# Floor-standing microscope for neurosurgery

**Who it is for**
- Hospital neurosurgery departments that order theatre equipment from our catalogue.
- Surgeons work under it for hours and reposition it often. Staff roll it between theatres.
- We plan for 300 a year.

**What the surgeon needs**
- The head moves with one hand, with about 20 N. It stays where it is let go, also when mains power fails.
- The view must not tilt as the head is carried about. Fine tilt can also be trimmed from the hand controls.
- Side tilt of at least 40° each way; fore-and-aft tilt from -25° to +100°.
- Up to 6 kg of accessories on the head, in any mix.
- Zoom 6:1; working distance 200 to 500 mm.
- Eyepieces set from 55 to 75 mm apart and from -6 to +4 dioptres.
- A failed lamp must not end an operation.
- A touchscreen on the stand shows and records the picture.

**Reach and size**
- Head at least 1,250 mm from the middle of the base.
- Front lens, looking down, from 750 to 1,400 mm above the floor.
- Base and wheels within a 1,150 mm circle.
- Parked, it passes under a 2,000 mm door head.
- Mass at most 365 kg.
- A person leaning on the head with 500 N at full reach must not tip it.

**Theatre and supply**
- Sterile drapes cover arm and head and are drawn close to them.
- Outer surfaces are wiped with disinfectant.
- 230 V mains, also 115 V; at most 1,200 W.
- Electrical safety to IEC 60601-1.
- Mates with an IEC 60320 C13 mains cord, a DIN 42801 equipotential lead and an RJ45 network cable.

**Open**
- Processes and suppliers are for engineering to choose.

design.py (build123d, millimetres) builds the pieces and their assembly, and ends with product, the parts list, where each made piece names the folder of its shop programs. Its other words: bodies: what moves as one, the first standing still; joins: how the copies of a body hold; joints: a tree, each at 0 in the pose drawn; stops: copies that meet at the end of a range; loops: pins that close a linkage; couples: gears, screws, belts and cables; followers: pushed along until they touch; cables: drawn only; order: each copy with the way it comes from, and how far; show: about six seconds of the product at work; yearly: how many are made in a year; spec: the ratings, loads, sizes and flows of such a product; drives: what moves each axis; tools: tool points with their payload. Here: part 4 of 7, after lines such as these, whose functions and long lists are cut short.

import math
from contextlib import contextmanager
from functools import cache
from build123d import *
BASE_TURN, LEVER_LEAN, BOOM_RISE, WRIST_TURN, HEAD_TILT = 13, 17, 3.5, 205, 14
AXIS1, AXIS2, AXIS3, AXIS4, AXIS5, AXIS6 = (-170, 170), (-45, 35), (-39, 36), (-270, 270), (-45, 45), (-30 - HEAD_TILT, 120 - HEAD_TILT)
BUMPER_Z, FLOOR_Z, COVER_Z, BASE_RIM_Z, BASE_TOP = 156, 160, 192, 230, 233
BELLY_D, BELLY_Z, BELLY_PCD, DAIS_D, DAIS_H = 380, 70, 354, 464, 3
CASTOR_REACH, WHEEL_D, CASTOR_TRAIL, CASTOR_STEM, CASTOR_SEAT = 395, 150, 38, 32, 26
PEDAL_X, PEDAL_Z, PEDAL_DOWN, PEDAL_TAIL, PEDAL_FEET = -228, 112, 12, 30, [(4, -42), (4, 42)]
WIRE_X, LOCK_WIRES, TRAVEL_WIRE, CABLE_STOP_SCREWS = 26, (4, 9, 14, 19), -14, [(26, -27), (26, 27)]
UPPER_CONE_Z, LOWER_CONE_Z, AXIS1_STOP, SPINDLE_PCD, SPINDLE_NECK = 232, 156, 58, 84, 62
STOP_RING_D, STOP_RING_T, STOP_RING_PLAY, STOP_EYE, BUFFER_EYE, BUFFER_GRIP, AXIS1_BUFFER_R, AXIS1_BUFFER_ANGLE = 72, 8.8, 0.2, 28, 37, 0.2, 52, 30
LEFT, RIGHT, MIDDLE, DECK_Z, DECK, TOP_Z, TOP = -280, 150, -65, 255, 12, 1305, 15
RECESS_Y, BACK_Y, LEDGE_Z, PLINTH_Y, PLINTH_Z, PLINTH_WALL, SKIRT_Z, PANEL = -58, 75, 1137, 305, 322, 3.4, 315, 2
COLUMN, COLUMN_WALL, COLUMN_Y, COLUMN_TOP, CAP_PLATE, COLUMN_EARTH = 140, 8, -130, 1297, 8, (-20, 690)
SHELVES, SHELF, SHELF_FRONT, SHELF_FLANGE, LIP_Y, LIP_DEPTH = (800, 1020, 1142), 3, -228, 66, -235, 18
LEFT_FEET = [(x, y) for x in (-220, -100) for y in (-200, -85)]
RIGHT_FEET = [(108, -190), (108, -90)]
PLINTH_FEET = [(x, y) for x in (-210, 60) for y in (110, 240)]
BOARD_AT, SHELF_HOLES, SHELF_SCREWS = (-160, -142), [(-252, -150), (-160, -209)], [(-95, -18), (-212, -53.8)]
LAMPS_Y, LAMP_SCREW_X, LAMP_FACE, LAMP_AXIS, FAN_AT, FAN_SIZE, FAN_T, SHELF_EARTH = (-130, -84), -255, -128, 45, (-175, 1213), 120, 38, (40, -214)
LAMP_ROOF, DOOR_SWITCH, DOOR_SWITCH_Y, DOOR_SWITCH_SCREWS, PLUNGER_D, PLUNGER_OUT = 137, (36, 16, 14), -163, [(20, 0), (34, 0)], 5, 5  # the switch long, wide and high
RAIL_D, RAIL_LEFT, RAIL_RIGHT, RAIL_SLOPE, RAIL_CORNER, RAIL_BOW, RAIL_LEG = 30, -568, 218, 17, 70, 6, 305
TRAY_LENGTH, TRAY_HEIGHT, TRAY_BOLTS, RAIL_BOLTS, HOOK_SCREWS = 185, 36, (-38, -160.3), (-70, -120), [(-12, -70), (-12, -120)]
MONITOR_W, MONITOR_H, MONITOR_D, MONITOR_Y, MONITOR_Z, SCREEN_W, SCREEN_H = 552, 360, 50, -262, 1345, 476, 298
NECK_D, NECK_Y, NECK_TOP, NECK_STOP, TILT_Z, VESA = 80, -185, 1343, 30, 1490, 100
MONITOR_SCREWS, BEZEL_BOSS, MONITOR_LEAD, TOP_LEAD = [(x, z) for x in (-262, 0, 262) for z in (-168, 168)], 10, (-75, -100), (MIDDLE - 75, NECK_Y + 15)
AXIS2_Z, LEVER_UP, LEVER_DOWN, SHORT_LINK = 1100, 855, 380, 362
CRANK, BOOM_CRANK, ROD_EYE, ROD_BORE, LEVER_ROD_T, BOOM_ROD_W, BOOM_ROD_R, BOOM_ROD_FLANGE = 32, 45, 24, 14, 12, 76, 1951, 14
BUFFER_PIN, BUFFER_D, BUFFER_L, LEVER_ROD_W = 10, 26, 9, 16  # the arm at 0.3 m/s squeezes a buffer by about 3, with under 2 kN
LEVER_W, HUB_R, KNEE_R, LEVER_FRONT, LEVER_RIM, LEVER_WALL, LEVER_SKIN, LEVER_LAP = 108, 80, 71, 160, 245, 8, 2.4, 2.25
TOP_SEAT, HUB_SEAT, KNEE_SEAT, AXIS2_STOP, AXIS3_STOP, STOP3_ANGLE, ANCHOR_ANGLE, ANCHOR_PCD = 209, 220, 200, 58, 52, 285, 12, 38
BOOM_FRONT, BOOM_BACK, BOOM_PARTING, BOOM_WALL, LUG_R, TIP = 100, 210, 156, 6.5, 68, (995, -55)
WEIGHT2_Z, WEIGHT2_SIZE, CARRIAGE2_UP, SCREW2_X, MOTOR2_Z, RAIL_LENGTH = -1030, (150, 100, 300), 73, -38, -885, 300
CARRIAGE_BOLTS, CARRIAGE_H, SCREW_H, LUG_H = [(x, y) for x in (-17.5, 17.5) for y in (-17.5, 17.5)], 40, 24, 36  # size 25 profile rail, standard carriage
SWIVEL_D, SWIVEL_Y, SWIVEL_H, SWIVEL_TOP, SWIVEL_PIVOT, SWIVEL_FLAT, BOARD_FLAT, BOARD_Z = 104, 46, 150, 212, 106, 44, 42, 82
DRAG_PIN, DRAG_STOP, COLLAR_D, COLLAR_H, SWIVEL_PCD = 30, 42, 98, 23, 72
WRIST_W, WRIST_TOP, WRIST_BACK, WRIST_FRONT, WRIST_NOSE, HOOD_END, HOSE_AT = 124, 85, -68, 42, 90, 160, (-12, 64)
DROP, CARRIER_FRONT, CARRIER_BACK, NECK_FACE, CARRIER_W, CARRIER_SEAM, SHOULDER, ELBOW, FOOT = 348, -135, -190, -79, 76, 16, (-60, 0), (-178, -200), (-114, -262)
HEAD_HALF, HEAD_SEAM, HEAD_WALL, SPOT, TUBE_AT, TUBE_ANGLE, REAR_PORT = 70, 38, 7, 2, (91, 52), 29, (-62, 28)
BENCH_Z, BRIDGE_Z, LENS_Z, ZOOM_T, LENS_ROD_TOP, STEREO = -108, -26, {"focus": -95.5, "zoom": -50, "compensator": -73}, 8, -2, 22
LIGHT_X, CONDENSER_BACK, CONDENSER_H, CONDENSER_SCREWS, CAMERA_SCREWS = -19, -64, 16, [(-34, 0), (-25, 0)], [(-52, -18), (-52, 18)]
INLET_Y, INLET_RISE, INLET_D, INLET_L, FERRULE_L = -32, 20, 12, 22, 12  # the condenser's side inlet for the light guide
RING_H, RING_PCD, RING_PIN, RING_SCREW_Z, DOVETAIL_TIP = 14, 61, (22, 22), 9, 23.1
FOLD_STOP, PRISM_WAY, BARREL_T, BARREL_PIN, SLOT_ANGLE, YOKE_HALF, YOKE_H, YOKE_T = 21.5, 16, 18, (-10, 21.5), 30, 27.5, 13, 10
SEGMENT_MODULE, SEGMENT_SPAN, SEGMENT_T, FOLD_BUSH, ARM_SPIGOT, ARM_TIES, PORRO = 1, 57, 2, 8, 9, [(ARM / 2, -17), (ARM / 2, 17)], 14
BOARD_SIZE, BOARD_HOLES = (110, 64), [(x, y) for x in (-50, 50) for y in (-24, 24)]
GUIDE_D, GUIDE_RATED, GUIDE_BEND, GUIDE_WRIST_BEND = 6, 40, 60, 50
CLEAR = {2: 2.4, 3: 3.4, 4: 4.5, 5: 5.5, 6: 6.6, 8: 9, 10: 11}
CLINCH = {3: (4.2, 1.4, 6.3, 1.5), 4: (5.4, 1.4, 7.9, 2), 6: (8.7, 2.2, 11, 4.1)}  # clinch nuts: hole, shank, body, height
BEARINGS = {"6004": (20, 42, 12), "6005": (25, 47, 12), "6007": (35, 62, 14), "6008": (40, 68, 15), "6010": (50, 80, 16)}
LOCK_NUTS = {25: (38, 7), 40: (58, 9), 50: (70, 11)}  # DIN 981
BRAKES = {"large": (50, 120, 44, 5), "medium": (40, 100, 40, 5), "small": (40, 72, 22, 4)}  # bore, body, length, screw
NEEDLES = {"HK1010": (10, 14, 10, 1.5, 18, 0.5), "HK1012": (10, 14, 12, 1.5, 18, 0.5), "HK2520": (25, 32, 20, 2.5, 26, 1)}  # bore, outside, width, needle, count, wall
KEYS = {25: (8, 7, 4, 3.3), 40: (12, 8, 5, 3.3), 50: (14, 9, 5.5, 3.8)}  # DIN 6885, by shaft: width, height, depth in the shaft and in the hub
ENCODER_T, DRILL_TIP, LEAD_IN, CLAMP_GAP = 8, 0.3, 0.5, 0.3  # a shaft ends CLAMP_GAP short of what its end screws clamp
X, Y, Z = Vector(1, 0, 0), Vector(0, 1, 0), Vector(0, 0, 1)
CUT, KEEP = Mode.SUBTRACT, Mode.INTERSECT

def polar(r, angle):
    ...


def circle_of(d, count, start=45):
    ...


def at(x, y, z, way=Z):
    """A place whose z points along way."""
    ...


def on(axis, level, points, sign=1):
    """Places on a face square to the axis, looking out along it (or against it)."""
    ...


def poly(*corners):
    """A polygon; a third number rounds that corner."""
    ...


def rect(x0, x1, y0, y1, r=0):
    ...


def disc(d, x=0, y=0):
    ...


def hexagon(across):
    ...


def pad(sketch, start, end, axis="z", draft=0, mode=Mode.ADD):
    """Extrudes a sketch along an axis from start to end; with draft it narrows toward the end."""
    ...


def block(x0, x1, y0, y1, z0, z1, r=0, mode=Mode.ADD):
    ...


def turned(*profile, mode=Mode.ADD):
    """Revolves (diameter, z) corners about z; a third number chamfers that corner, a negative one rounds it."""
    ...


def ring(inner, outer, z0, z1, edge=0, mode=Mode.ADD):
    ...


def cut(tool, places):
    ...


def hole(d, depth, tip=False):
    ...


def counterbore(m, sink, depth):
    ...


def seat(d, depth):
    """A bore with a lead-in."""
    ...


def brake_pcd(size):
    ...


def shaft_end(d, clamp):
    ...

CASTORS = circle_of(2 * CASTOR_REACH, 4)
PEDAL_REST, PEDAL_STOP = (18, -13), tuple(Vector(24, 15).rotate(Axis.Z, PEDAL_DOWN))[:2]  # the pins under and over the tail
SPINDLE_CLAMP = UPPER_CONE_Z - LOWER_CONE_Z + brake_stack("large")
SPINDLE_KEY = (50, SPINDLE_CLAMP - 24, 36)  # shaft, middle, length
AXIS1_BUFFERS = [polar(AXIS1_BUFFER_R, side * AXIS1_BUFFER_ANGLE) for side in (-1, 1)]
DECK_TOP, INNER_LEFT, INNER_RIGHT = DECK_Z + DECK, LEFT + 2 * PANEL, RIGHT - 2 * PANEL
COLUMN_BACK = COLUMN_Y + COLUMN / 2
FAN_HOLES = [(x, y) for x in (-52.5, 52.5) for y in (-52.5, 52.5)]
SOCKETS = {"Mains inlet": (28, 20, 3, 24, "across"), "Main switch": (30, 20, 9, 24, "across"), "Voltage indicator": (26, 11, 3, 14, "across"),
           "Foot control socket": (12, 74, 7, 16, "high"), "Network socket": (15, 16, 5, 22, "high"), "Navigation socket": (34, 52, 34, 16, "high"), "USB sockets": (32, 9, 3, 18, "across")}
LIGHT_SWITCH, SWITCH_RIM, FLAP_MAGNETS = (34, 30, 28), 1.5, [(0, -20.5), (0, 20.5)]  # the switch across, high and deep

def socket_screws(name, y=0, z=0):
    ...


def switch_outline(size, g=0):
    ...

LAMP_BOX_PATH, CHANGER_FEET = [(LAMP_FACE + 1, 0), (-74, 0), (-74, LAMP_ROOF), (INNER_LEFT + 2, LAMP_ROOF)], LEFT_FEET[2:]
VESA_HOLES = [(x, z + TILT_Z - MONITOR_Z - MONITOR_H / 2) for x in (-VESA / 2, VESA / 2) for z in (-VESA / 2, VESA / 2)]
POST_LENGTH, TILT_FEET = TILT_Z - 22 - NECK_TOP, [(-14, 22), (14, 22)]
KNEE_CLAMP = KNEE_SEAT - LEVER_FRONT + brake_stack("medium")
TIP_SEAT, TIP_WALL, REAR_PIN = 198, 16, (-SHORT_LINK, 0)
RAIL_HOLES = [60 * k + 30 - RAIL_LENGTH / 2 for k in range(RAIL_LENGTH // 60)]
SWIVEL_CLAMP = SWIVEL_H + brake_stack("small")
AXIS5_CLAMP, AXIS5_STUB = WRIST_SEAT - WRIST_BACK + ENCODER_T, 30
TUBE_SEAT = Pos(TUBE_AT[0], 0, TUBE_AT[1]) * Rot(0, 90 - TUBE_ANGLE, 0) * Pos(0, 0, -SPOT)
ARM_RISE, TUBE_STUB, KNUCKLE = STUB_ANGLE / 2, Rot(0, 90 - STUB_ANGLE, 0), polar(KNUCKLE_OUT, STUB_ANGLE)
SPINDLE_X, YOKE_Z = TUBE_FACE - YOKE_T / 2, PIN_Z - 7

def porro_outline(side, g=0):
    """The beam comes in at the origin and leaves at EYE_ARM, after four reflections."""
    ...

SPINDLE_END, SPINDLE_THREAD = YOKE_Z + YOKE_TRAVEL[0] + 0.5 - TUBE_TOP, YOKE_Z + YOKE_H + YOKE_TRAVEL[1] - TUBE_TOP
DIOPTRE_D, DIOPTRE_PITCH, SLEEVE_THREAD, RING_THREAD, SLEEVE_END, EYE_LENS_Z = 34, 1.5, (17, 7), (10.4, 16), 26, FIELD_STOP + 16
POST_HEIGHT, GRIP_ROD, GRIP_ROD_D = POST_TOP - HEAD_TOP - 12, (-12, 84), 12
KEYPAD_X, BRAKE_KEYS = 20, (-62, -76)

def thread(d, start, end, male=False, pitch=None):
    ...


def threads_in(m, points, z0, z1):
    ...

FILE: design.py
def make_screw_nut():
    with BuildPart() as p:
        turned((8, -4), (10.2, -4), (10.2, 7), (22, 7), (22, 10.5), (8, 10.5))
        cut(hole(3.5, 3.5), on("z", 10.5, circle_of(16, 2, 90)))
    return p.part


def rail_section(g):
    side = [(11.5 + g, 0), (11.5 + g, 8), (8.5 + g, 11), (8.5 + g, 14), (11.5 + g, 17), (11.5 + g, 22 + g)]
    return poly(*side, *[(-y, z) for y, z in side[::-1]])


def make_profile_rail():
    with BuildPart() as p:
        pad(rail_section(0), -RAIL_LENGTH / 2, RAIL_LENGTH / 2, "x")
        cut(counterbore(6, 9, 22), on("z", 22, [(x, 0) for x in RAIL_HOLES]))
    return p.part


def make_carriage():
    with BuildPart() as p:
        pad(rect(-24, 24, 5.5, CARRIAGE_H, 1) - rail_section(0.04), -42, 42, "x")
        cut(hole(6, 8), on("z", CARRIAGE_H, CARRIAGE_BOLTS))
    return p.part

def make_lens_actuator():
    with BuildPart() as p:
        block(-10, 10, -10, 10, 0, 30, 1)
        cut(hole(3.05, 30), [at(0, 0, 30)])
        cut(hole(2, 5), on("z", 0, [(-8, -8), (8, 8)], -1))
    return p.part


def make_tilt_bearing(outer):
    with BuildPart() as p:
        if outer:
            turned((64.1, 0), (95, 0, 0.5), (95, 15, 0.5), (64.1, 15), (64.1, 11.5), (72.1, 7.5), (64.1, 3.5))
        else:
            turned((35, 0, 0.5), (64, 0), (64, 3.5), (72, 7.5), (64, 11.5), (64, 15), (35, 15, 0.5))
        cut(hole(CLEAR[4] if outer else 4, 15), on("z", 15, circle_of(83, 8, 22.5) if outer else circle_of(45, 8, 0)))
    return p.part


WHEEL_Z, WHEEL_IN, WHEEL_OUT, CASTOR_THREAD = WHEEL_D / 2, 13, 38, (FLOOR_Z + CASTOR_SEAT - 2, FLOOR_Z + CASTOR_SEAT + 22)


def make_castor_stem():
    with BuildPart() as p:
        turned((0, 124), (30, 124), (30, 132), (22, 132), (22, FLOOR_Z), (CASTOR_STEM - 0.05, FLOOR_Z), (CASTOR_STEM - 0.05, CASTOR_THREAD[0], 1), (16, CASTOR_THREAD[0]), (16, CASTOR_THREAD[1], 1.5), (0, CASTOR_THREAD[1]))
        pad(hexagon(46), FLOOR_Z - 6, FLOOR_Z)
    return p.part


def make_castor_fork():
    """The wheels trail toward +x; the foot in front of them pushes cables aside."""
    with BuildPart() as p:
        pad(disc(WHEEL_D - 8, CASTOR_TRAIL, WHEEL_Z) + poly((-34, 8), (-26, 8), (0, 60), (20, 140), (-24, 140), (-30, 50)), 0.1 - WHEEL_IN, WHEEL_IN - 0.1, "y")
        ring(0, 50, 118, FLOOR_Z - 6.1, 2)
        for s in (-1, 1):
            pad(disc(WHEEL_D + 3, CASTOR_TRAIL, WHEEL_Z), s * (WHEEL_IN - 0.1), s * 40, "y", mode=CUT)
        turned((0, 123.9), (30.1, 123.9), (30.1, 132.1), (22.1, 132.1), (22.1, FLOOR_Z), (0, FLOOR_Z), mode=CUT)
        cut(hole(12.1, 80), [at(CASTOR_TRAIL, 40, WHEEL_Z, Y)])
    return p.part


def make_castor_wheels():
    r, half = WHEEL_D - 16, [(12, WHEEL_IN), (WHEEL_D - 16, WHEEL_IN)]
    side = [*half, (r, WHEEL_OUT + 1, -2), (60, WHEEL_OUT + 5), (0, WHEEL_OUT + 5.5)]
    with BuildPart() as p:
        turned(*side, *[(c[0], -c[1], *c[2:]) for c in side[::-1]])
    return p.part


def make_castor_tyre():
    with BuildPart() as p:
        turned((WHEEL_D - 16, WHEEL_IN), (WHEEL_D, WHEEL_IN, -4), (WHEEL_D, WHEEL_OUT - 1, -5), (WHEEL_D - 16, WHEEL_OUT - 1))
    return p.part


@cache
def make_socket(name):
    """z = 0 on the panel, x across."""
    across, high, proud, deep, way = SOCKETS[name]
    ears = (11, 2) if way == "across" else (2, 11)
    with BuildPart() as p:
        block(-across / 2 - ears[0], across / 2 + ears[0], -high / 2 - ears[1], high / 2 + ears[1], 0, 2, 3)
        block(-across / 2, across / 2, -high / 2, high / 2, -deep, proud, 1.5)
        if name == "Main switch":
            pad(poly((-12, 4), (0, 6), (12, proud + 1), (-12, proud + 1)), -8, 8, "y", mode=CUT)
        else:
            block(2.5 - across / 2, across / 2 - 2.5, 2 - high / 2, high / 2 - 2, proud - min(10, deep), proud, 1, CUT)
        cut(hole(CLEAR[3], 2), on("z", 2, socket_screws(name)))
    return p.part


def make_light_switch():
    """z = 0 on the panel; its rocker lies in a well, and two barbs catch behind the sheet."""
    across, _, deep = LIGHT_SWITCH
    with BuildPart() as p:
        pad(switch_outline(LIGHT_SWITCH, 1.5), 0, SWITCH_RIM - 0.2)
        pad(switch_outline(LIGHT_SWITCH), -deep, 0)
        for s in (-1, 1):
            pad(poly((s * (across / 2 - 1), -PANEL), (s * (across / 2 + 0.8), -PANEL), (s * (across / 2 - 1), -PANEL - 9)), -6, 6, "y")
        pad(switch_outline(LIGHT_SWITCH, -2), -8, SWITCH_RIM, mode=CUT)
        pad(poly((-11, -8), (11, -8), (11, -1), (0, -4), (-11, -5)), -8, 8, "x")
    return p.part


def make_round_socket():
    with BuildPart() as p:
        turned((0, -14), (12, -14), (12, 0), (17, 0), (17, 4, 1), (9, 4), (9, -6), (0, -6))
    return p.part


def make_breaker():
    with BuildPart() as p:
        turned((0, -26), (8, -26), (8, 0), (11, 0), (11, 2), (7, 2), (7, 10, 1), (0, 10))
    return p.part


def make_nut(m, across_flats, height):
    with BuildPart() as p:
        pad(hexagon(across_flats), 0, height)
        cut(hole(m, height), [at(0, 0, height)])
    return p.part


@cache
def make_clinch_nut(m):
    shank, deep, body, height = CLINCH[m]
    with BuildPart() as p:
        turned((m, -deep), (shank + 0.02, -deep), (shank + 0.02, 0), (body, 0), (body, height, 0.3), (m, height))
    return p.part


def make_earth_stud():
    with BuildPart() as p:
        turned((0, 0), (6.5, 0), (6.5, 0.8), (5, 0.8), (5, 10, 0.5), (0, 10))
    return p.part


def make_hose_nipple():
    with BuildPart() as p:
        turned((3, -6), (6, -6, 0.5), (6, 0), (4, 0), (4, 9), (4.8, 9), (3.6, 14), (3, 14))
        pad(hexagon(10) - disc(3), 0, 4)
    return p.part


def make_grommet(d, wall, bore):
    """For a hole of diameter d; its flange lies on z = 0."""
    with BuildPart() as p:
        turned((bore, -wall - 1.5), (d - 0.5, -wall - 1.5), (d + 1.6, -wall), (d, -wall), (d, 0), (d + 3, 0), (d + 3, 1.5, 0.5), (bore, 1.5))
    return p.part


def make_earth_pin():
    with BuildPart() as p:
        turned((0, -12), (5, -12), (5, 0), (14, 0), (14, 4, 1), (6, 4), (6, 20, 1), (0, 20))  # DIN 42801
    return p.part


# Cased units: x0, x1, y0, y1, height, feet
CASES = {"Computer": (-235, -82, -213, -68, 420, LEFT_FEET), "Lamp supply": (76, 128, -210, -70, 330, RIGHT_FEET), "Backup supply": (-225, 75, 92, 258, 50, PLINTH_FEET),
         "Transformer": (-232, -88, -204, -72, 110, LEFT_FEET), "Power supply": (82, 134, -210, -72, 140, RIGHT_FEET), "Suction pump": (84, 132, -204, -76, 70, RIGHT_FEET),
         "Fuse block": (-228, -92, -100, -70, 30, LEFT_FEET[1::2]), "Lamp changer": (LAMP_FACE, -80, -208, -62, 84, CHANGER_FEET)}


@cache
def make_case(name):
    x0, x1, y0, y1, height, feet = CASES[name]
    with BuildPart() as p:
        if name == "Transformer":
            block(x0, x1, y0, y1, 0, 8, 3)
            pad(disc(y1 - y0, (x0 + x1) / 2, (y0 + y1) / 2) - disc(40, (x0 + x1) / 2, (y0 + y1) / 2), 8, height)
        else:
            block(x0, x1, y0, y1, 0, height, 3)
            for k in range(5):
                y = y0 + (y1 - y0) * (k + 1) / 6
                block(x0 + 8, x1 - 8, y - 3, y + 3, height - 5, height, mode=CUT)
        cut(hole(4, 7), on("z", 0, feet, -1))
        if name == "Lamp changer":
            cut(hole(24.1, 8.5), on("x", LAMP_FACE, [(y, LAMP_AXIS - PANEL) for y in LAMPS_Y], -1))
    return p.part


def make_xenon_lamp():
    """Plugs into the changer, and one thumb screw through its tab holds it there."""
    with BuildPart() as p:
        block(LAMP_SCREW_X + 9, LAMP_FACE, -20, 20, 0, 84, 3)
        block(LAMP_SCREW_X - 7, LAMP_SCREW_X + 10, -8, 8, 0, 2, 2)
        pad(disc(24, 0, LAMP_AXIS), LAMP_FACE, LAMP_FACE + 8, "x")
        for x in range(-236, -140, 12):
            block(x, x + 6, -20, 20, 62, 84, mode=CUT)
        cut(hole(CLEAR[4], 2), [at(LAMP_SCREW_X, 0, 2)])
    return p.part


def make_lamp_screw():
    with BuildPart() as p:
        turned((0, -8), (4, -8, 0.4), (4, 0), (8, 0), (8, 6), (16, 6), (16, 9.5, 0.5), (0, 9.5))
    return p.part


def make_door_switch():
    """Hangs under the lamp container's roof; x = 0 on the inside of the door."""
    long, wide, high = DOOR_SWITCH
    with BuildPart() as p:
        block(PLUNGER_OUT, PLUNGER_OUT + long, -wide / 2, wide / 2, -high, 0, 1)
        cut(hole(PLUNGER_D + 0.05, 10), [at(PLUNGER_OUT, 0, -high / 2, -X)])
        cut(hole(3, 8), on("z", 0, DOOR_SWITCH_SCREWS))
    return p.part


def make_door_plunger():
    """As the shut door holds it: 3 past its switching point, with 2 of travel left."""
    with BuildPart() as p:
        pad(disc(PLUNGER_D, 0, -DOOR_SWITCH[2] / 2), 0, PLUNGER_OUT + 8, "x")
    return p.part


def make_cord_hook():
    with BuildPart() as p:
        turned((0, -6), (4, -6, 0.4), (4, 0), (9, 0), (9, 1.5), (3.8, 1.5), (3.8, 22), (0, 22))
        with Locations(at(0, 0, 29.5, Y)):
            Torus(8, 2)
        block(-2.5, 2.5, -3, 3, 34, 40, mode=CUT)
    return p.part


def fan_frame():
    return rect(-FAN_SIZE / 2, FAN_SIZE / 2, -FAN_SIZE / 2, FAN_SIZE / 2, 5) - disc(FAN_SIZE - 4)


def make_fan_guard():
    with BuildPart() as p:
        pad(fan_frame(), 0, 1.6)
        for d in range(14, FAN_SIZE - 8, 13):
            ring(d - 3, d, 0, 1.6)
        for angle in (45, 135):
            pad(Rot(0, 0, angle) * rect(1 - FAN_SIZE / 2, FAN_SIZE / 2 - 1, -1, 1), 0, 1.6)
        cut(hole(CLEAR[4], 1.6), on("z", 1.6, FAN_HOLES))
    return p.part


def make_fan():
    with BuildPart() as p:
        pad(fan_frame(), 0, FAN_T)
        ring(0, 48, 0, FAN_T - 1)
        for k in range(7):
            pad(Rot(0, 0, 360 * k / 7) * rect(20, FAN_SIZE / 2 - 1.5, -7, 7), 16, 20)
        cut(hole(CLEAR[4], FAN_T), on("z", FAN_T, FAN_HOLES))
    return p.part


def make_screen():
    with BuildPart() as p:
        pad(rect(-250, 250, -160, 160), 3, 30, "y")
        pad(rect(-70, 70, -105, 35, 6), 30, MONITOR_D, "y")
        cut(hole(4, 9), on("y", MONITOR_D, VESA_HOLES))
        cut(hole(26, 8), on("y", MONITOR_D, [MONITOR_LEAD]))  # plug bay
    return p.part


TILT_REACH, MONITOR_TILT = NECK_Y - MONITOR_Y - MONITOR_D - PANEL, 15


def make_tilt_foot():
    """The origin lies on the tilt axis; the plate stops on the two faces of the cam."""
    face, (c, s) = 4 - TILT_REACH, polar(1, MONITOR_TILT)
    upper = [(face * c + z * s, z * c - face * s) for z in (10, 20)]
    with BuildPart() as p:
        block(-22, 22, 13, 31, -22, -16, 3)
        pad(poly((face, -20), (face, -10), (face + 4, 2), *upper, (8, 12), (30, -17), (30, -22)), -8, 8, "x")
        cut(hole(10.05, 16), [at(8, 0, 0, X)])
        cut(hole(CLEAR[5], 6), on("z", -16, TILT_FEET))
    return p.part


def make_tilt_plate():
    with BuildPart() as p:
        pad(rect(-60, 60, -60, 60, 6), -TILT_REACH, 4 - TILT_REACH, "y")
        for s in (-1, 1):
            pad(disc(20) + rect(2 - TILT_REACH, 0, -10, 10), s * 8, s * 14, "x")
        pad(disc(10), -9, 9, "x")
        cut(hole(CLEAR[4], 4), on("y", 4 - TILT_REACH, [(x, z) for x in (-VESA / 2, VESA / 2) for z in (-VESA / 2, VESA / 2)]))
    return p.part


def make_clamp_lever():
    with BuildPart() as p:
        turned((0, -POST_HEIGHT - 10), (6, -POST_HEIGHT - 10, 0.5), (6, 0), (14, 0), (14, 16, 2), (0, 16))
        pad(poly((0, 7), (-42, 18, 2), (-42, 24, 2), (0, 15)), -4.5, 4.5, "y")
    return p.part


def make_dovetail_screw(length, knob_d=0):
    """With a cone point of 120 degrees."""
    head = [(knob_d, length), (knob_d, length + 8, 1), (0, length + 8)] if knob_d else [(0, length)]
    with BuildPart() as p:
        turned((0, 0), (1.5, 0), (4, 0.72), (4, length), *head)
        if not knob_d:
            pad(hexagon(2), length - 2, length, mode=CUT)
    return p.part


def make_knob_encoder():
    with BuildPart() as p:
        turned((0, -9.5), (14, -9.5, 0.5), (14, -2.5), (7, -2.5), (7, 2.5), (4.05, 2.5), (4.05, -6), (0, -6))
    return p.part


def make_knob_shaft():
    with BuildPart() as p:
        turned((0, -5.95), (4, -5.95), (4, 2.6), (5.98, 2.6), (5.98, 8, 0.4), (0, 8))
    return p.part


CONDENSER_INLET = Pos(CONDENSER_BACK - CONDENSER_H / 2, INLET_Y, -CONDENSER_H / 2) * Rot(0, 90 - INLET_RISE, 0) * Pos(0, 0, INLET_L)


def make_condenser():
    """Hangs under the optics bridge; its mirror sends the light down through focusing group and objective, 4 degrees beside the view at 300.
    Its side inlet looks toward axis 6, and two prisms in it turn the light, so that the guide needs no turn behind it."""
    with BuildPart() as p:
        block(CONDENSER_BACK - CONDENSER_H, LIGHT_X + 7, -8, 8, -CONDENSER_H, 0, 1)
        block(CONDENSER_BACK - CONDENSER_H, CONDENSER_BACK, INLET_Y - 8, 8, -CONDENSER_H, 0, 1)
        add(hole(INLET_D, INLET_L).moved(CONDENSER_INLET))
        cut(seat(GUIDE_D + 0.1, FERRULE_L), [CONDENSER_INLET])
        cut(hole(12, 3), [at(LIGHT_X, 0, -CONDENSER_H, -Z)])
        cut(hole(3, 5), on("z", 0, CONDENSER_SCREWS))
    return p.part


def make_keypad():
    """Joystick, zoom and focus rockers and four buttons, in the grip's coordinates."""
    top = KEYPAD_X + 8
    with BuildPart() as p:
        pad(rect(-11.8, 11.8, -87.8, -16.2, 7.8), KEYPAD_X, top, "x")
        pad(disc(13, 0, -37), top, top + 5, "x", 12)
        for y in (-5.5, 5.5):
            pad(poly((top, -48), (top + 5, -49), (top + 2, -58), (top + 5, -67), (top, -68)), y - 4, y + 4, "y")
            for z in (-25, -77):
                pad(disc(6.5, y, z), top, top + 3, "x")
    return p.part


def make_prism():
    """Turns the view into the tube, and splits parts of it off to the camera and the rear port."""
    corner = Vector(0, TUBE_AT[1] - TUBE_AT[0] * math.tan(math.radians(TUBE_ANGLE)) - BRIDGE_Z - 8)
    exit_face = [corner + Vector(polar(26, TUBE_ANGLE)) + Vector(polar(side, TUBE_ANGLE + 90)) for side in (-13, 13)]
    with BuildPart() as p:
        pad(poly((-17, 0), (17, 0), (17, 14), *[(v.X, v.Y) for v in exit_face], (-17, 26)), -22, 22, "y")
    return p.part


def make_camera():
    with BuildPart() as p:
        block(CONDENSER_BACK, -40, -23, 23, 0, 22, 2)
        cut(hole(3, 6), on("z", 0, CAMERA_SCREWS, -1))
    return p.part


def make_o_ring(groove, cord):
    d, z0, z1 = groove
    with BuildPart() as p:
        with Locations((0, 0, (z0 + z1) / 2)):
            Torus((d + cord) / 2, cord / 2)
    return p.part


def make_porro_prism():
    with BuildPart() as p:
        pad(porro_outline(1), 0.05 - PORRO / 2, PORRO / 2 - 0.05)
    return p.part


def make_rail_plug():
    with BuildPart() as p:
        turned((0, -12), (RAIL_D - 5.95, -12, 1), (RAIL_D - 5.95, 0), (RAIL_D, 0), (RAIL_D, 5, -4), (0, 5))
    return p.part


def make_needle_cup(size):
    bore, outside, width, needle, _, wall = NEEDLES[size]
    with BuildPart() as cup:
        Cylinder(outside / 2, width)
        fillet(cup.edges().filter_by(GeomType.CIRCLE), 0.8 * wall)  # drawn and rolled over
        Cylinder(outside / 2 - wall, width - 2 * wall, mode=Mode.SUBTRACT)
        Cylinder(bore / 2 + 0.2 * needle, width, mode=Mode.SUBTRACT)  # the lips keep the cage in
    return Pos(0, 0, width / 2) * cup.part


def make_needles(size):
    bore, _, width, needle, count, wall = NEEDLES[size]
    middle, room = (bore + needle) / 2, width - 2 * wall
    with BuildPart() as needles:
        Cylinder(middle + 0.25 * needle, room - 0.2)  # the cage
        Cylinder(middle - 0.2 * needle, room, mode=Mode.SUBTRACT)
        with PolarLocations(middle, count):
            Cylinder(needle / 2 - 0.01, room - 0.4 * needle - 0.6)
    return Pos(0, 0, width / 2) * needles.part


# ---------------------------------------------------------------- assembly
PIECES, PLACES, BODIES, JOINS, ORDER = {}, {}, {"base": []}, [], []
open_steps = [ORDER]
WHITE, GREY, SILVER, DARK, BLACK = "#f1f3f5 paint", "#c3c8cf paint", "#cdd2da paint", "#363b43 plastic", "#17181b plastic"
STEEL, BRIGHT, ALUMINIUM = "zinc steel", "bright steel", "aluminium"


def made(material, finish, *names, **more):
    for name in names:
        PIECES[name] = {"folder": name.lower().replace(" ", "_"), "material": material, "finish": finish, **more}


def bought(name, sold_as, finish=BRIGHT, grams=None, material="steel", **more):
    PIECES[name] = {"bought": sold_as, "finish": finish, "material": material, **({"grams": grams} if grams else {}), **more}
    return name


def copy(piece, body, place):
    PLACES.setdefault(piece, []).append(place)
    name = f"{piece}-{len(PLACES[piece])}"
    BODIES.setdefault(body, []).append(name)
    return name


def way_of(place, local=Z):
    return [round(v, 5) for v in (place * Pos(Vector(local))).position - place.position]


def put(piece, body, places, travel, local=Z, join=None):
    """Each copy comes in from its own local direction; join is (the copy that it is fixed to, how)."""
    names, steps = [], {}
    for place in [places] if isinstance(places, Location) else places:
        names.append(copy(piece, body, place))
        steps.setdefault(tuple(way_of(place, local)), []).append(names[-1])
    open_steps[-1] += [{"put": copies, "from": list(way), "travel": travel} for way, copies in steps.items()]
    JOINS.extend([name, *join] for name in names if join)
    return names[0] if isinstance(places, Location) else names


def put_unit(parts, way, travel):
    """The parts of one bought unit, as (piece, body, place)."""
    names = [copy(*part) for part in parts]
    open_steps[-1].append({"put": names, "from": list(way), "travel": travel})
    return names


@contextmanager
def group(name, way, travel):
    """What is built on the bench and then goes in as one."""
    open_steps.append([])
    yield
    steps = open_steps.pop()
    steps[0] = {"put": steps[0]["put"]} if "put" in steps[0] else steps[0]
    open_steps[-1] += [{"group": name, "steps": steps}, {"put": ["@" + name], "from": list(way), "travel": travel}]


def within(frame, places):
    return [frame * place for place in places]


def screws(kind, m, length, body, places):
    standard = {"Cap screw": "ISO4762", "Button screw": "ISO7380", "Countersunk screw": "ISO10642"}[kind]
    name = f"{kind} M{m}x{length}"
    PIECES[name] = {"bought": f"{standard} M{m}x{length}", "finish": BRIGHT}
    return put(name, body, places, length + (1 if length < 100 else 12))


def standoffs(m, length, body, places):
    name = bought(f"Standoff M{m}x{length}", f"hexagon standoff M{m} x {length}, male and female", threads=[thread(m, (0, 0, 0), (0, 0, -1.5 * m), True), thread(m, (0, 0, length), (0, 0, max(1, length - 2.5 * m)))])
    return put(name, body, places, 1.5 * m + 1)


def grommet(d, wall, body, place, into):
    put(bought(f"Grommet {d}", f"cable grommet for a {d} mm hole", "black rubber", 1, "rubber EPDM"), body, place, wall + 3, Z, (into, "snap"))


def cable_clamp(wall, body, place, into):
    put(bought(f"Cable clamp {wall}", f"split strain relief bush, 6 mm cable, 16 mm hole, {wall} mm wall", "black rubber", 1, "TPE"), body, place, wall + 3, Z, (into, "snap"))


def clinch_nuts(m, places, sheet):
    """On the far side of a sheet that is too thin to tap."""
    _, deep, _, height = CLINCH[m]
    put(bought(f"Clinch nut M{m}", f"self-clinching nut M{m}, with knurled collar", threads=[thread(m, (0, 0, -deep), (0, 0, height))]), "console", places, 4, Z, (sheet, "press"))


def earth_lug(place, on_stud=True):
    PIECES["Nut M5"] = {"bought": "ISO4032 M5", "finish": BRIGHT}
    put(bought("Earth lock washer", "toothed lock washer DIN 6798 A 5.3"), "console", place, 11)
    put(bought("Earth lug", "ring cable lug M5, 2.5 mm2", "tin", 1, "copper"), "console", place * Pos(0, 0, 0.6), 11)
    if on_stud:
        put("Nut M5", "console", place * Pos(0, 0, 1.6), 11)
    else:
        screws("Cap screw", 5, 10, "console", place * Pos(0, 0, 1.6))


def earth_stud(piece, holder, metal="aluminium"):
    name = bought("Earth stud" if metal == "aluminium" else "Steel earth stud", f"weld stud ISO 13918 PT M5 x 10, {metal}", ALUMINIUM if metal == "aluminium" else STEEL, material=metal, threads=[thread(5, (0, 0, 0.8), (0, 0, 10), True)])
    put(name, "console", EARTH_STUDS[piece], 5, Z, (holder, "weld"))  # stud welding
    earth_lug(EARTH_STUDS[piece] * Pos(0, 0, 0.8))


def dowel(d, length, body, place, into, local=Z):
    return put(bought(f"Dowel {d}x{length}", f"hardened dowel pin ISO 8734, {d} m6 x {length}"), body, place, length + 1, local, (into, "press"))


def buffer(body, place, pin):
    return put(bought("Buffer", f"polyurethane rubber buffer sleeve {BUFFER_D} x {BUFFER_L} for a pin of {BUFFER_PIN}, 90 Shore A", "black rubber", 5, "polyurethane rubber"), body, place, BUFFER_L + 1, Z, (pin, "press"))


def key(body, shaft, d, centre, length):
    width, height, depth, _ = KEYS[d]
    name = bought(f"Key {width}x{length}", f"parallel key DIN 6885 A {width} x {height} x {length}")
    return put(name, body, shaft * Pos(d / 2 - depth, 0, centre) * Rot(90, 0, 0) * Rot(0, 90, 0), height)


def lock_nut(d, body, place):
    width = LOCK_NUTS[d][1]
    return put(bought(f"Lock nut M{d}", f"lock nut DIN 981 KM{d // 5}, M{d} x 1.5, with locking patch", threads=[thread(d, (0, 0, 0), (0, 0, width), pitch=1.5)]), body, place, width + 3)


def bearing(size, outer_body, inner_body, face, housing, travel=20):
    """Goes in until it is flush with face."""
    bore, outside, width = BEARINGS[size]
    sold_as, grams = f"deep groove ball bearing {size}-2RS, {bore} x {outside} x {width}", 0.004 * width * (outside ** 2 - bore ** 2)
    place = face * Pos(0, 0, -width)
    rings = put_unit([(bought(f"Bearing {size} outer ring", sold_as, grams=round(0.65 * grams)), outer_body, place), (bought(f"Bearing {size} inner ring", sold_as, grams=round(0.35 * grams)), inner_body, place)], way_of(face), travel)
    JOINS.append([rings[0], housing, "press"])
    return rings


def bearing_pair(size, outer_body, inner_body, first, second, housing, spacer, travel):
    """Pressed into the housing from both sides, with a spacer between the inner rings; the shaft slides in, and its nut clamps them."""
    bearing(size, outer_body, inner_body, first, housing)
    put(spacer, inner_body, first * at(0, 0, -BEARINGS[size][2], -Z), travel + (first.position - second.position).length)
    bearing(size, outer_body, inner_body, second, housing, travel)


def needle_bearing(size, body, place, housing):
    bore, outside, width, *_ = NEEDLES[size]
    sold_as, grams = f"drawn cup needle bearing {size}, {bore} x {outside} x {width}", {"HK1010": (2.25, 1.84), "HK1012": (2.64, 2.16), "HK2520": (18.15, 14.85)}[size]
    cup_ring, _ = put_unit([(bought(f"Needle cup {size}", sold_as, grams=grams[0], material="case-hardened sheet steel"), body, place),
                            (bought(f"Needles {size}", sold_as, grams=grams[1], material="bearing steel 100Cr6 needles in a steel cage"), body, place)], way_of(place), width + 2)
    JOINS.append([cup_ring, housing, "press"])


def encoder(size, fixed, turning, face, turn, travel=70):
    sold_as = f"absolute ring encoder 19 bit, 5 V, bore {BRAKES[size][0]}, {BRAKES[size][1] + 22} across"
    put_unit([(bought(f"Encoder stator {size}", sold_as, "green plastic", 90, "FR4"), fixed, face), (bought(f"Encoder rotor {size}", sold_as, ALUMINIUM, 30, "aluminium"), turning, face * turn)], way_of(face), travel)


def brake(size, fixed, turning, face, turn):
    bore, _, _, m = BRAKES[size]
    torque, watts, grams = {"large": (140, 30, 3200), "medium": (100, 24, 2000), "small": (15, 12, 520)}[size]
    sold_as = f"permanent-magnet {'twin-face ' * (size != 'small')}brake {torque} N m, 24 V {watts} W, bore {bore}"
    pair = put_unit([(bought(f"Brake magnet {size}", sold_as, "blackened steel", round(0.75 * grams)), fixed, face), (bought(f"Brake armature {size}", sold_as, BRIGHT, round(0.25 * grams)), turning, face * turn)], way_of(face), 62)
    screws("Cap screw", m, 20, fixed, within(face, on("z", ENCODER_T + 5, circle_of(brake_pcd(size), 4))))
    return pair


def board(body, face, length=10):
    standoffs(3, length, body, within(face, on("z", 0, BOARD_HOLES)))
    return put("Axis board", body, face * Pos(0, 0, length), 8)


made("aluminium A356", "#2c3036 paint", "Base")
made("aluminium A356", GREY, "Bearing head", "Lever", "Boom", "Rear link", "Wrist housing", "Carrier arm")
made("aluminium A356", WHITE, "Tilt housing", "Head body")
made("aluminium 6061-T6", GREY, "Swivel housing", "Drag ring", "Monitor neck", "Monitor post", "Left tray", "Right tray", "Grip bridge")
made("aluminium 6061-T6", ALUMINIUM, "Pedal bracket", "Motor bracket", "Nut lug", "Wrist drive plate", "Tilt drive plate", "Motor plate", "Grip post", "Rail beam",
     "Axis 2 spacer", "Axis 3 spacer", "Knee spacer", "Link spacer", "Swivel spacer", "Axis 5 spacer")
made("aluminium 6061-T6", "black anodised aluminium", "Lock pedal", "Travel pedal", "Objective ring", "Optics base", "Focus carrier", "Zoom carrier", "Compensator carrier", "Optics bridge", "Tube ring", "Eyepiece", "Dioptre ring",
     "Tube dovetail", "Eye yoke")
made("aluminium 7075-T6", ALUMINIUM, "Stop ring")
made("aluminium 6063-T6", WHITE, "Boom cover")
made("aluminium 6063-T6", ALUMINIUM, "Front rail")
made("aluminium 5052-H32", GREY, "Left side panel", "Right side panel", "Rear panel", "Lamp door", "Rear link plate", "Monitor back", "Cable hook")
made("aluminium 5052-H32", "#a9afb7 paint", "Connector panel", "Mains plate", "Control plate", "USB plate")
made("aluminium 5052-H32", WHITE, "Gear guard", "Barrel keeper")
made("aluminium 5052-H32", ALUMINIUM, "Lever plate", "Cable stop", "Lamp container", "Belly lid")
made("steel DC01", STEEL, "Shelf")
made("steel DC01", GREY, "Weight sleeve", "Switch flap")
made("mild steel S235", GREY, "Turntable", "Column", "Column cap", "Bottom link", "Ballast", "Front weight", "Rear weight")
made("mild steel S235", "#dde1e6 paint", "Push rail")
made("mild steel S235", STEEL, "Lever rod", "Boom rod", "Tip spacer", "Crank spacer")
made("case-hardening steel 16MnCr5", "blackened steel", "Crank shaft")
made("steel C45", STEEL, "Spindle", "Axis 2 shaft", "Axis 3 shaft", "Knee shaft", "Tip shaft", "Swivel shaft", "Axis 5 shaft", "Upper link pin", "Lower link pin", "Tilt wheel", "Tilt pinion",
     "Anchor ring", "Lever crank", "Boom crank", "Tip crank", "Grip rod")
made("ABS", DARK, "Base cover", "Plinth cover")
made("rubber EPDM", "#24272c rubber", "Bumper")
made("ABS", SILVER, "Front panel")
made("ABS", WHITE, "Left edge strip", "Right edge strip", "Top tray", "Monitor bezel", "Lever cover", "Boom end cap", "Motor hood", "Carrier cover", "Tilt cover", "Head cover")
made("ABS", GREY, "Hub shroud", "Weight nose", "Swivel cap", "Side box", "Wrist nose")
made("acetal (POM)", "#f1f3f5 plastic", "Pivot cap")
made("acetal (POM)", BLACK, "Port cap", "Rear cap", "Large knob", "Small knob", "Lever knob")
made("acetal (POM)", "#aeb4bc plastic", "Eye knob")
made("aluminium 6061-T6", WHITE, "Tube knuckle", "Tube arm", "Arm tie", "Tube head", "Tube roof", "Eye barrel", "Left eye barrel", "Barrel lid", "Left barrel lid")
made("brass C360", "brass", "Fold segment")
made("brass C360", "brass", "Eye spindle", threads=[thread(6, (0, 0, SPINDLE_THREAD), (0, 0, SPINDLE_END), True)])
made("PA12", GREY, "Hose socket")
made("PA12", "#22252b paint", "Grip")
made("FR4", "green", "Axis board")
for piece, d, clamp in (("Spindle", 50, SPINDLE_CLAMP), ("Axis 3 shaft", 40, TOP_SEAT - LEVER_FRONT), ("Knee shaft", 40, KNEE_CLAMP), ("Tip shaft", 25, TIP_SEAT - BOOM_FRONT), ("Swivel shaft", 40, SWIVEL_CLAMP), ("Axis 5 shaft", 40, AXIS5_CLAMP)):
    PIECES[piece]["threads"] = [thread(d, (0, 0, clamp - 1), (0, 0, shaft_end(d, clamp)), True, 1.5)]
PIECES["Eye yoke"]["threads"] = threads_in(6, [(SPINDLE_X, 0)], YOKE_Z + YOKE_H, YOKE_Z)
for piece, ends in (("Eyepiece", SLEEVE_THREAD), ("Dioptre ring", RING_THREAD)):
    PIECES[piece]["threads"] = [thread(DIOPTRE_D, *[(0, 0, z) for z in ends], piece == "Dioptre ring", DIOPTRE_PITCH)]

HERE = Location()
BASE = Rot(0, 0, BASE_TURN)
LEVER = Pos(0, 0, AXIS2_Z) * Rot(0, -LEVER_LEAN, 0)
PIVOT, KNEE = (LEVER * Pos(0, 0, LEVER_UP)).position, (LEVER * Pos(0, 0, -LEVER_DOWN)).position
BOOM, LINK = Pos(PIVOT) * Rot(0, -BOOM_RISE, 0), Pos(KNEE) * Rot(0, -BOOM_RISE, 0)
REAR_TOP, REAR_BOTTOM = (BOOM * Pos(-SHORT_LINK, 0, 0)).position, (LINK * Pos(-SHORT_LINK, 0, 0)).position
REAR = Pos(REAR_TOP) * Rot(0, -LEVER_LEAN, 0)
TIP_PIVOT = (BOOM * Pos(TIP[0], 0, TIP[1])).position

SWIVEL = Pos(TIP_PIVOT) * Pos(0, SWIVEL_Y, -SWIVEL_PIVOT)
WRIST = SWIVEL * Pos(0, 0, -COLLAR_H - WRIST_TOP) * Rot(0, 0, WRIST_TURN)
TILT = WRIST * Pos(0, 0, -DROP)
HEAD = TILT * Rot(0, HEAD_TILT, 0)
TUBE = HEAD * TUBE_SEAT * Pos(0, 0, RING_H) * TUBE_STUB.inverse()
RAIL = Pos(0, SHELF_SCREWS[0][0], SHELVES[1] + SHELF_SCREWS[0][1]) * Rot(RAIL_SLOPE, 0, 0) * Pos(0, -TRAY_BOLTS[0], 0)
MONITOR = Pos(MIDDLE, MONITOR_Y, MONITOR_Z + MONITOR_H / 2)
LEVER_RODS = {name: Vector(x, 0, z) for name, (x, z) in zip(("lever rod", "second lever rod"), circle_of(2 * CRANK, 2, ANCHOR_ANGLE))}
EARTH_STUDS = {"Column": Pos(0, COLUMN_Y, 0) * on("x", COLUMN / 2, [COLUMN_EARTH])[0], "Right side panel": at(INNER_RIGHT, -130, 660, -X), "Rear panel": at(108, COLUMN_BACK, 660, -Y), "Left side panel": at(INNER_LEFT, -150, 335, X),
               "Lamp door": at(LEFT + PANEL, 0, 1175, X), **{f"Shelf {k}": at(*SHELF_EARTH, z) for k, z in enumerate(SHELVES, 1)}}
JOINTS, COUPLES, STOPS, DRIVES, LOOPS = [], [], [], [], []


def joint(name, on_body, moves, place, travel=None, kind="hinge", **more):
    JOINTS.append({"name": name, "type": kind, "on": on_body, "moves": moves, "at": [round(v, 4) for v in place.position], "axis": way_of(place), **({"range": list(travel)} if travel else {}), **more})


def stops(name, travel, *pair):
    STOPS.extend({"joint": name, "at": end, "between": list(pair)} for end in travel)


def across(point, y, sign=1):
    """A place on a pivot of the arm, at depth y."""
    return at(point.X, y, point.Z, Y * sign)


def build_base():
    base = copy("Base", "base", BASE)
    ORDER.append({"put": [base]})
    put("Bumper", "base", BASE, 100, -Z, (base, "glue"))
    for k, ((x, y), heading) in enumerate(zip(CASTORS, (45, 40, 35, 42)), 1):
        kind, locks = ("Steering castor", "total lock and a directional lock, each on its own") if k == 4 else ("Castor", "total lock on a")
        sold_as = f"twin-wheel castor 150, stem 32 with M16 and locking patch, with a sprung push-push {locks} pull cable of 4 mm stroke with adjuster, and cable deflector, 150 kg"
        parts = [bought(f"{kind} stem", sold_as, BRIGHT, 350, threads=[thread(16, *[(0, 0, z) for z in CASTOR_THREAD], True)]), bought(f"{kind} fork", sold_as, "#7d858f plastic", 600, "PA6"),
                 bought(f"{kind} wheels", sold_as, "#eef0f2 plastic", 600, "PA6"), bought(f"{kind} tyre", sold_as, "#4a5059 plastic", 120, "polyurethane")]
        stem = BASE * Pos(x, y, 0)
        fork = stem * Rot(0, 0, heading - BASE_TURN)
        axle = fork * at(CASTOR_TRAIL, 0, WHEEL_Z, Y)
        put_unit([(parts[0], "base", stem), (parts[1], f"castor {k}", fork), (parts[2], f"wheel {k}", axle), (parts[3], f"wheel {k}", axle), (parts[3], f"wheel {k}", axle * Rot(180, 0, 0))], -Z, 60)
        joint(f"castor {k}", "base", f"castor {k}", stem * Pos(0, 0, FLOOR_Z))
        joint(f"wheel {k}", f"castor {k}", f"wheel {k}", axle)
    hinge = BASE * Pos(PEDAL_X, 0, PEDAL_Z)
    with group("pedals", -Z, 120):
        bracket = put("Pedal bracket", "base", hinge, 0)
        pedals = [put(f"{name} pedal", f"{name.lower()} pedal", hinge, 50, -X) for name in ("Lock", "Travel")]
        PIECES["Wave washer M10"] = {"bought": "DIN137 M10", "finish": BRIGHT}
        washer = put("Wave washer M10", "base", hinge * at(0, -0.25, 0, Y), 30, Y)
        _, down = dowel(10, 60, "base", within(hinge, on("y", -30, [(0, 0), PEDAL_STOP])), bracket)
        up, = dowel(6, 60, "base", within(hinge, on("y", -30, [PEDAL_REST])), bracket)
        put("Cable stop", "base", hinge, 10, -Z)
        screws("Button screw", 4, 8, "base", within(hinge, on("z", -22, CABLE_STOP_SCREWS, -1)))
    screws("Cap screw", 6, 20, "base", within(hinge, on("z", FLOOR_Z - PEDAL_Z - 10, PEDAL_FEET, -1)))
    for name, tread in zip(("lock pedal", "travel pedal"), pedals):
        joint(name, "base", name, hinge * at(0, 0, 0, -Y), (0, PEDAL_DOWN), holds_by=[washer, tread])  # its wires work the locks inside the castors, which latch at one tread, let go at the next and pull the pedal back
        stops(name, [0], tread, up)
        stops(name, [PEDAL_DOWN], tread, down)
    put("Base cover", "base", BASE, 60, Z, (base, "glue"))

    sold_as = "taper roller bearing 30210, 50 x 90 x 21.75"
    cup_ring, cone = bought("Taper bearing cup", sold_as, grams=178), bought("Taper bearing cone", sold_as, grams=362)
    spindle_place, under, rings = at(0, 0, UPPER_CONE_Z, -Z), at(0, 0, LOWER_CONE_Z, -Z), []
    for place in (at(0, 0, UPPER_CONE_Z - 21.75), at(0, 0, LOWER_CONE_Z + 21.75, -Z)):
        rings.append(put_unit([(cup_ring, "base", place), (cone, "console", place)], way_of(place), 30))
        JOINS.append([rings[-1][0], base, "press"])
    with group("spindle", Z, 150):
        spindle = put("Spindle", "console", spindle_place, 0)
        JOINS.extend([inner, spindle, "press"] for _, inner in rings)
        sleeves = [buffer("console", place, dowel(BUFFER_PIN, 20, "console", place * Pos(0, 0, BUFFER_L - 20), spindle)) for place in on("z", UPPER_CONE_Z + BUFFER_L, AXIS1_BUFFERS, -1)]
        with group("stop ring", -Z, 160):
            stop_ring = put("Stop ring", "console", at(0, 0, UPPER_CONE_Z), 0)
            pin = dowel(10, 16, "console", at(AXIS1_STOP, 0, UPPER_CONE_Z + STOP_RING_T, -Z), stop_ring)
        JOINS.extend([stop_ring, sleeve, "press"] for sleeve in sleeves)
    encoder("large", "base", "console", BASE * under, Rot(0, 0, BASE_TURN))
    key("console", spindle_place, *SPINDLE_KEY)
    pair = brake("large", "base", "console", BASE * under, Rot(0, 0, BASE_TURN))
    lock_nut(50, "console", spindle_place * Pos(0, 0, SPINDLE_CLAMP))
    put("Belly lid", "base", BASE, 20, -Z)
    screws("Button screw", 5, 10, "base", within(BASE, on("z", BELLY_Z - 2, circle_of(BELLY_PCD, 4), -1)))
    joint("axis 1", "base", "console", at(0, 0, UPPER_CONE_Z), AXIS1, holds_by=pair)
    stops("axis 1", AXIS1, pin, base)


def case(name, sold_as, grams, place, floor, finish="grey steel"):
    feet = CASES[name][5]
    put(bought(name, sold_as, finish, grams, threads=threads_in(4, feet, 0, 7)), "console", place, 15)
    screws("Cap screw", 4, {DECK: 16, SHELF: 8}.get(floor, 10), "console", within(place, on("z", -floor, feet, -1)))


def socket(name, sold_as, y, z, x, plate):
    place = at(x - PANEL * plate, y, z, -X)
    put(bought(name, sold_as, BLACK, 25, "PBT"), "console", place, SOCKETS[name][3] + 2)
    screws("Button screw", 3, 6 + PANEL * plate, "console", within(place, on("z", 2, socket_screws(name))))


def door_switch(place):
    sold_as = "door interlock switch 24 V 5 A, 125 C, normally open, with sprung plunger and two M3 inserts"
    put_unit([(bought("Door switch", sold_as, BLACK, 12, "PBT", threads=threads_in(3, DOOR_SWITCH_SCREWS, 0, -8)), "console", place), (bought("Door plunger", sold_as, "white plastic", 1, "PBT"), "console", place)], -Z, 10)
    screws("Button screw", 3, 8, "console", within(place, on("z", PANEL, DOOR_SWITCH_SCREWS)))
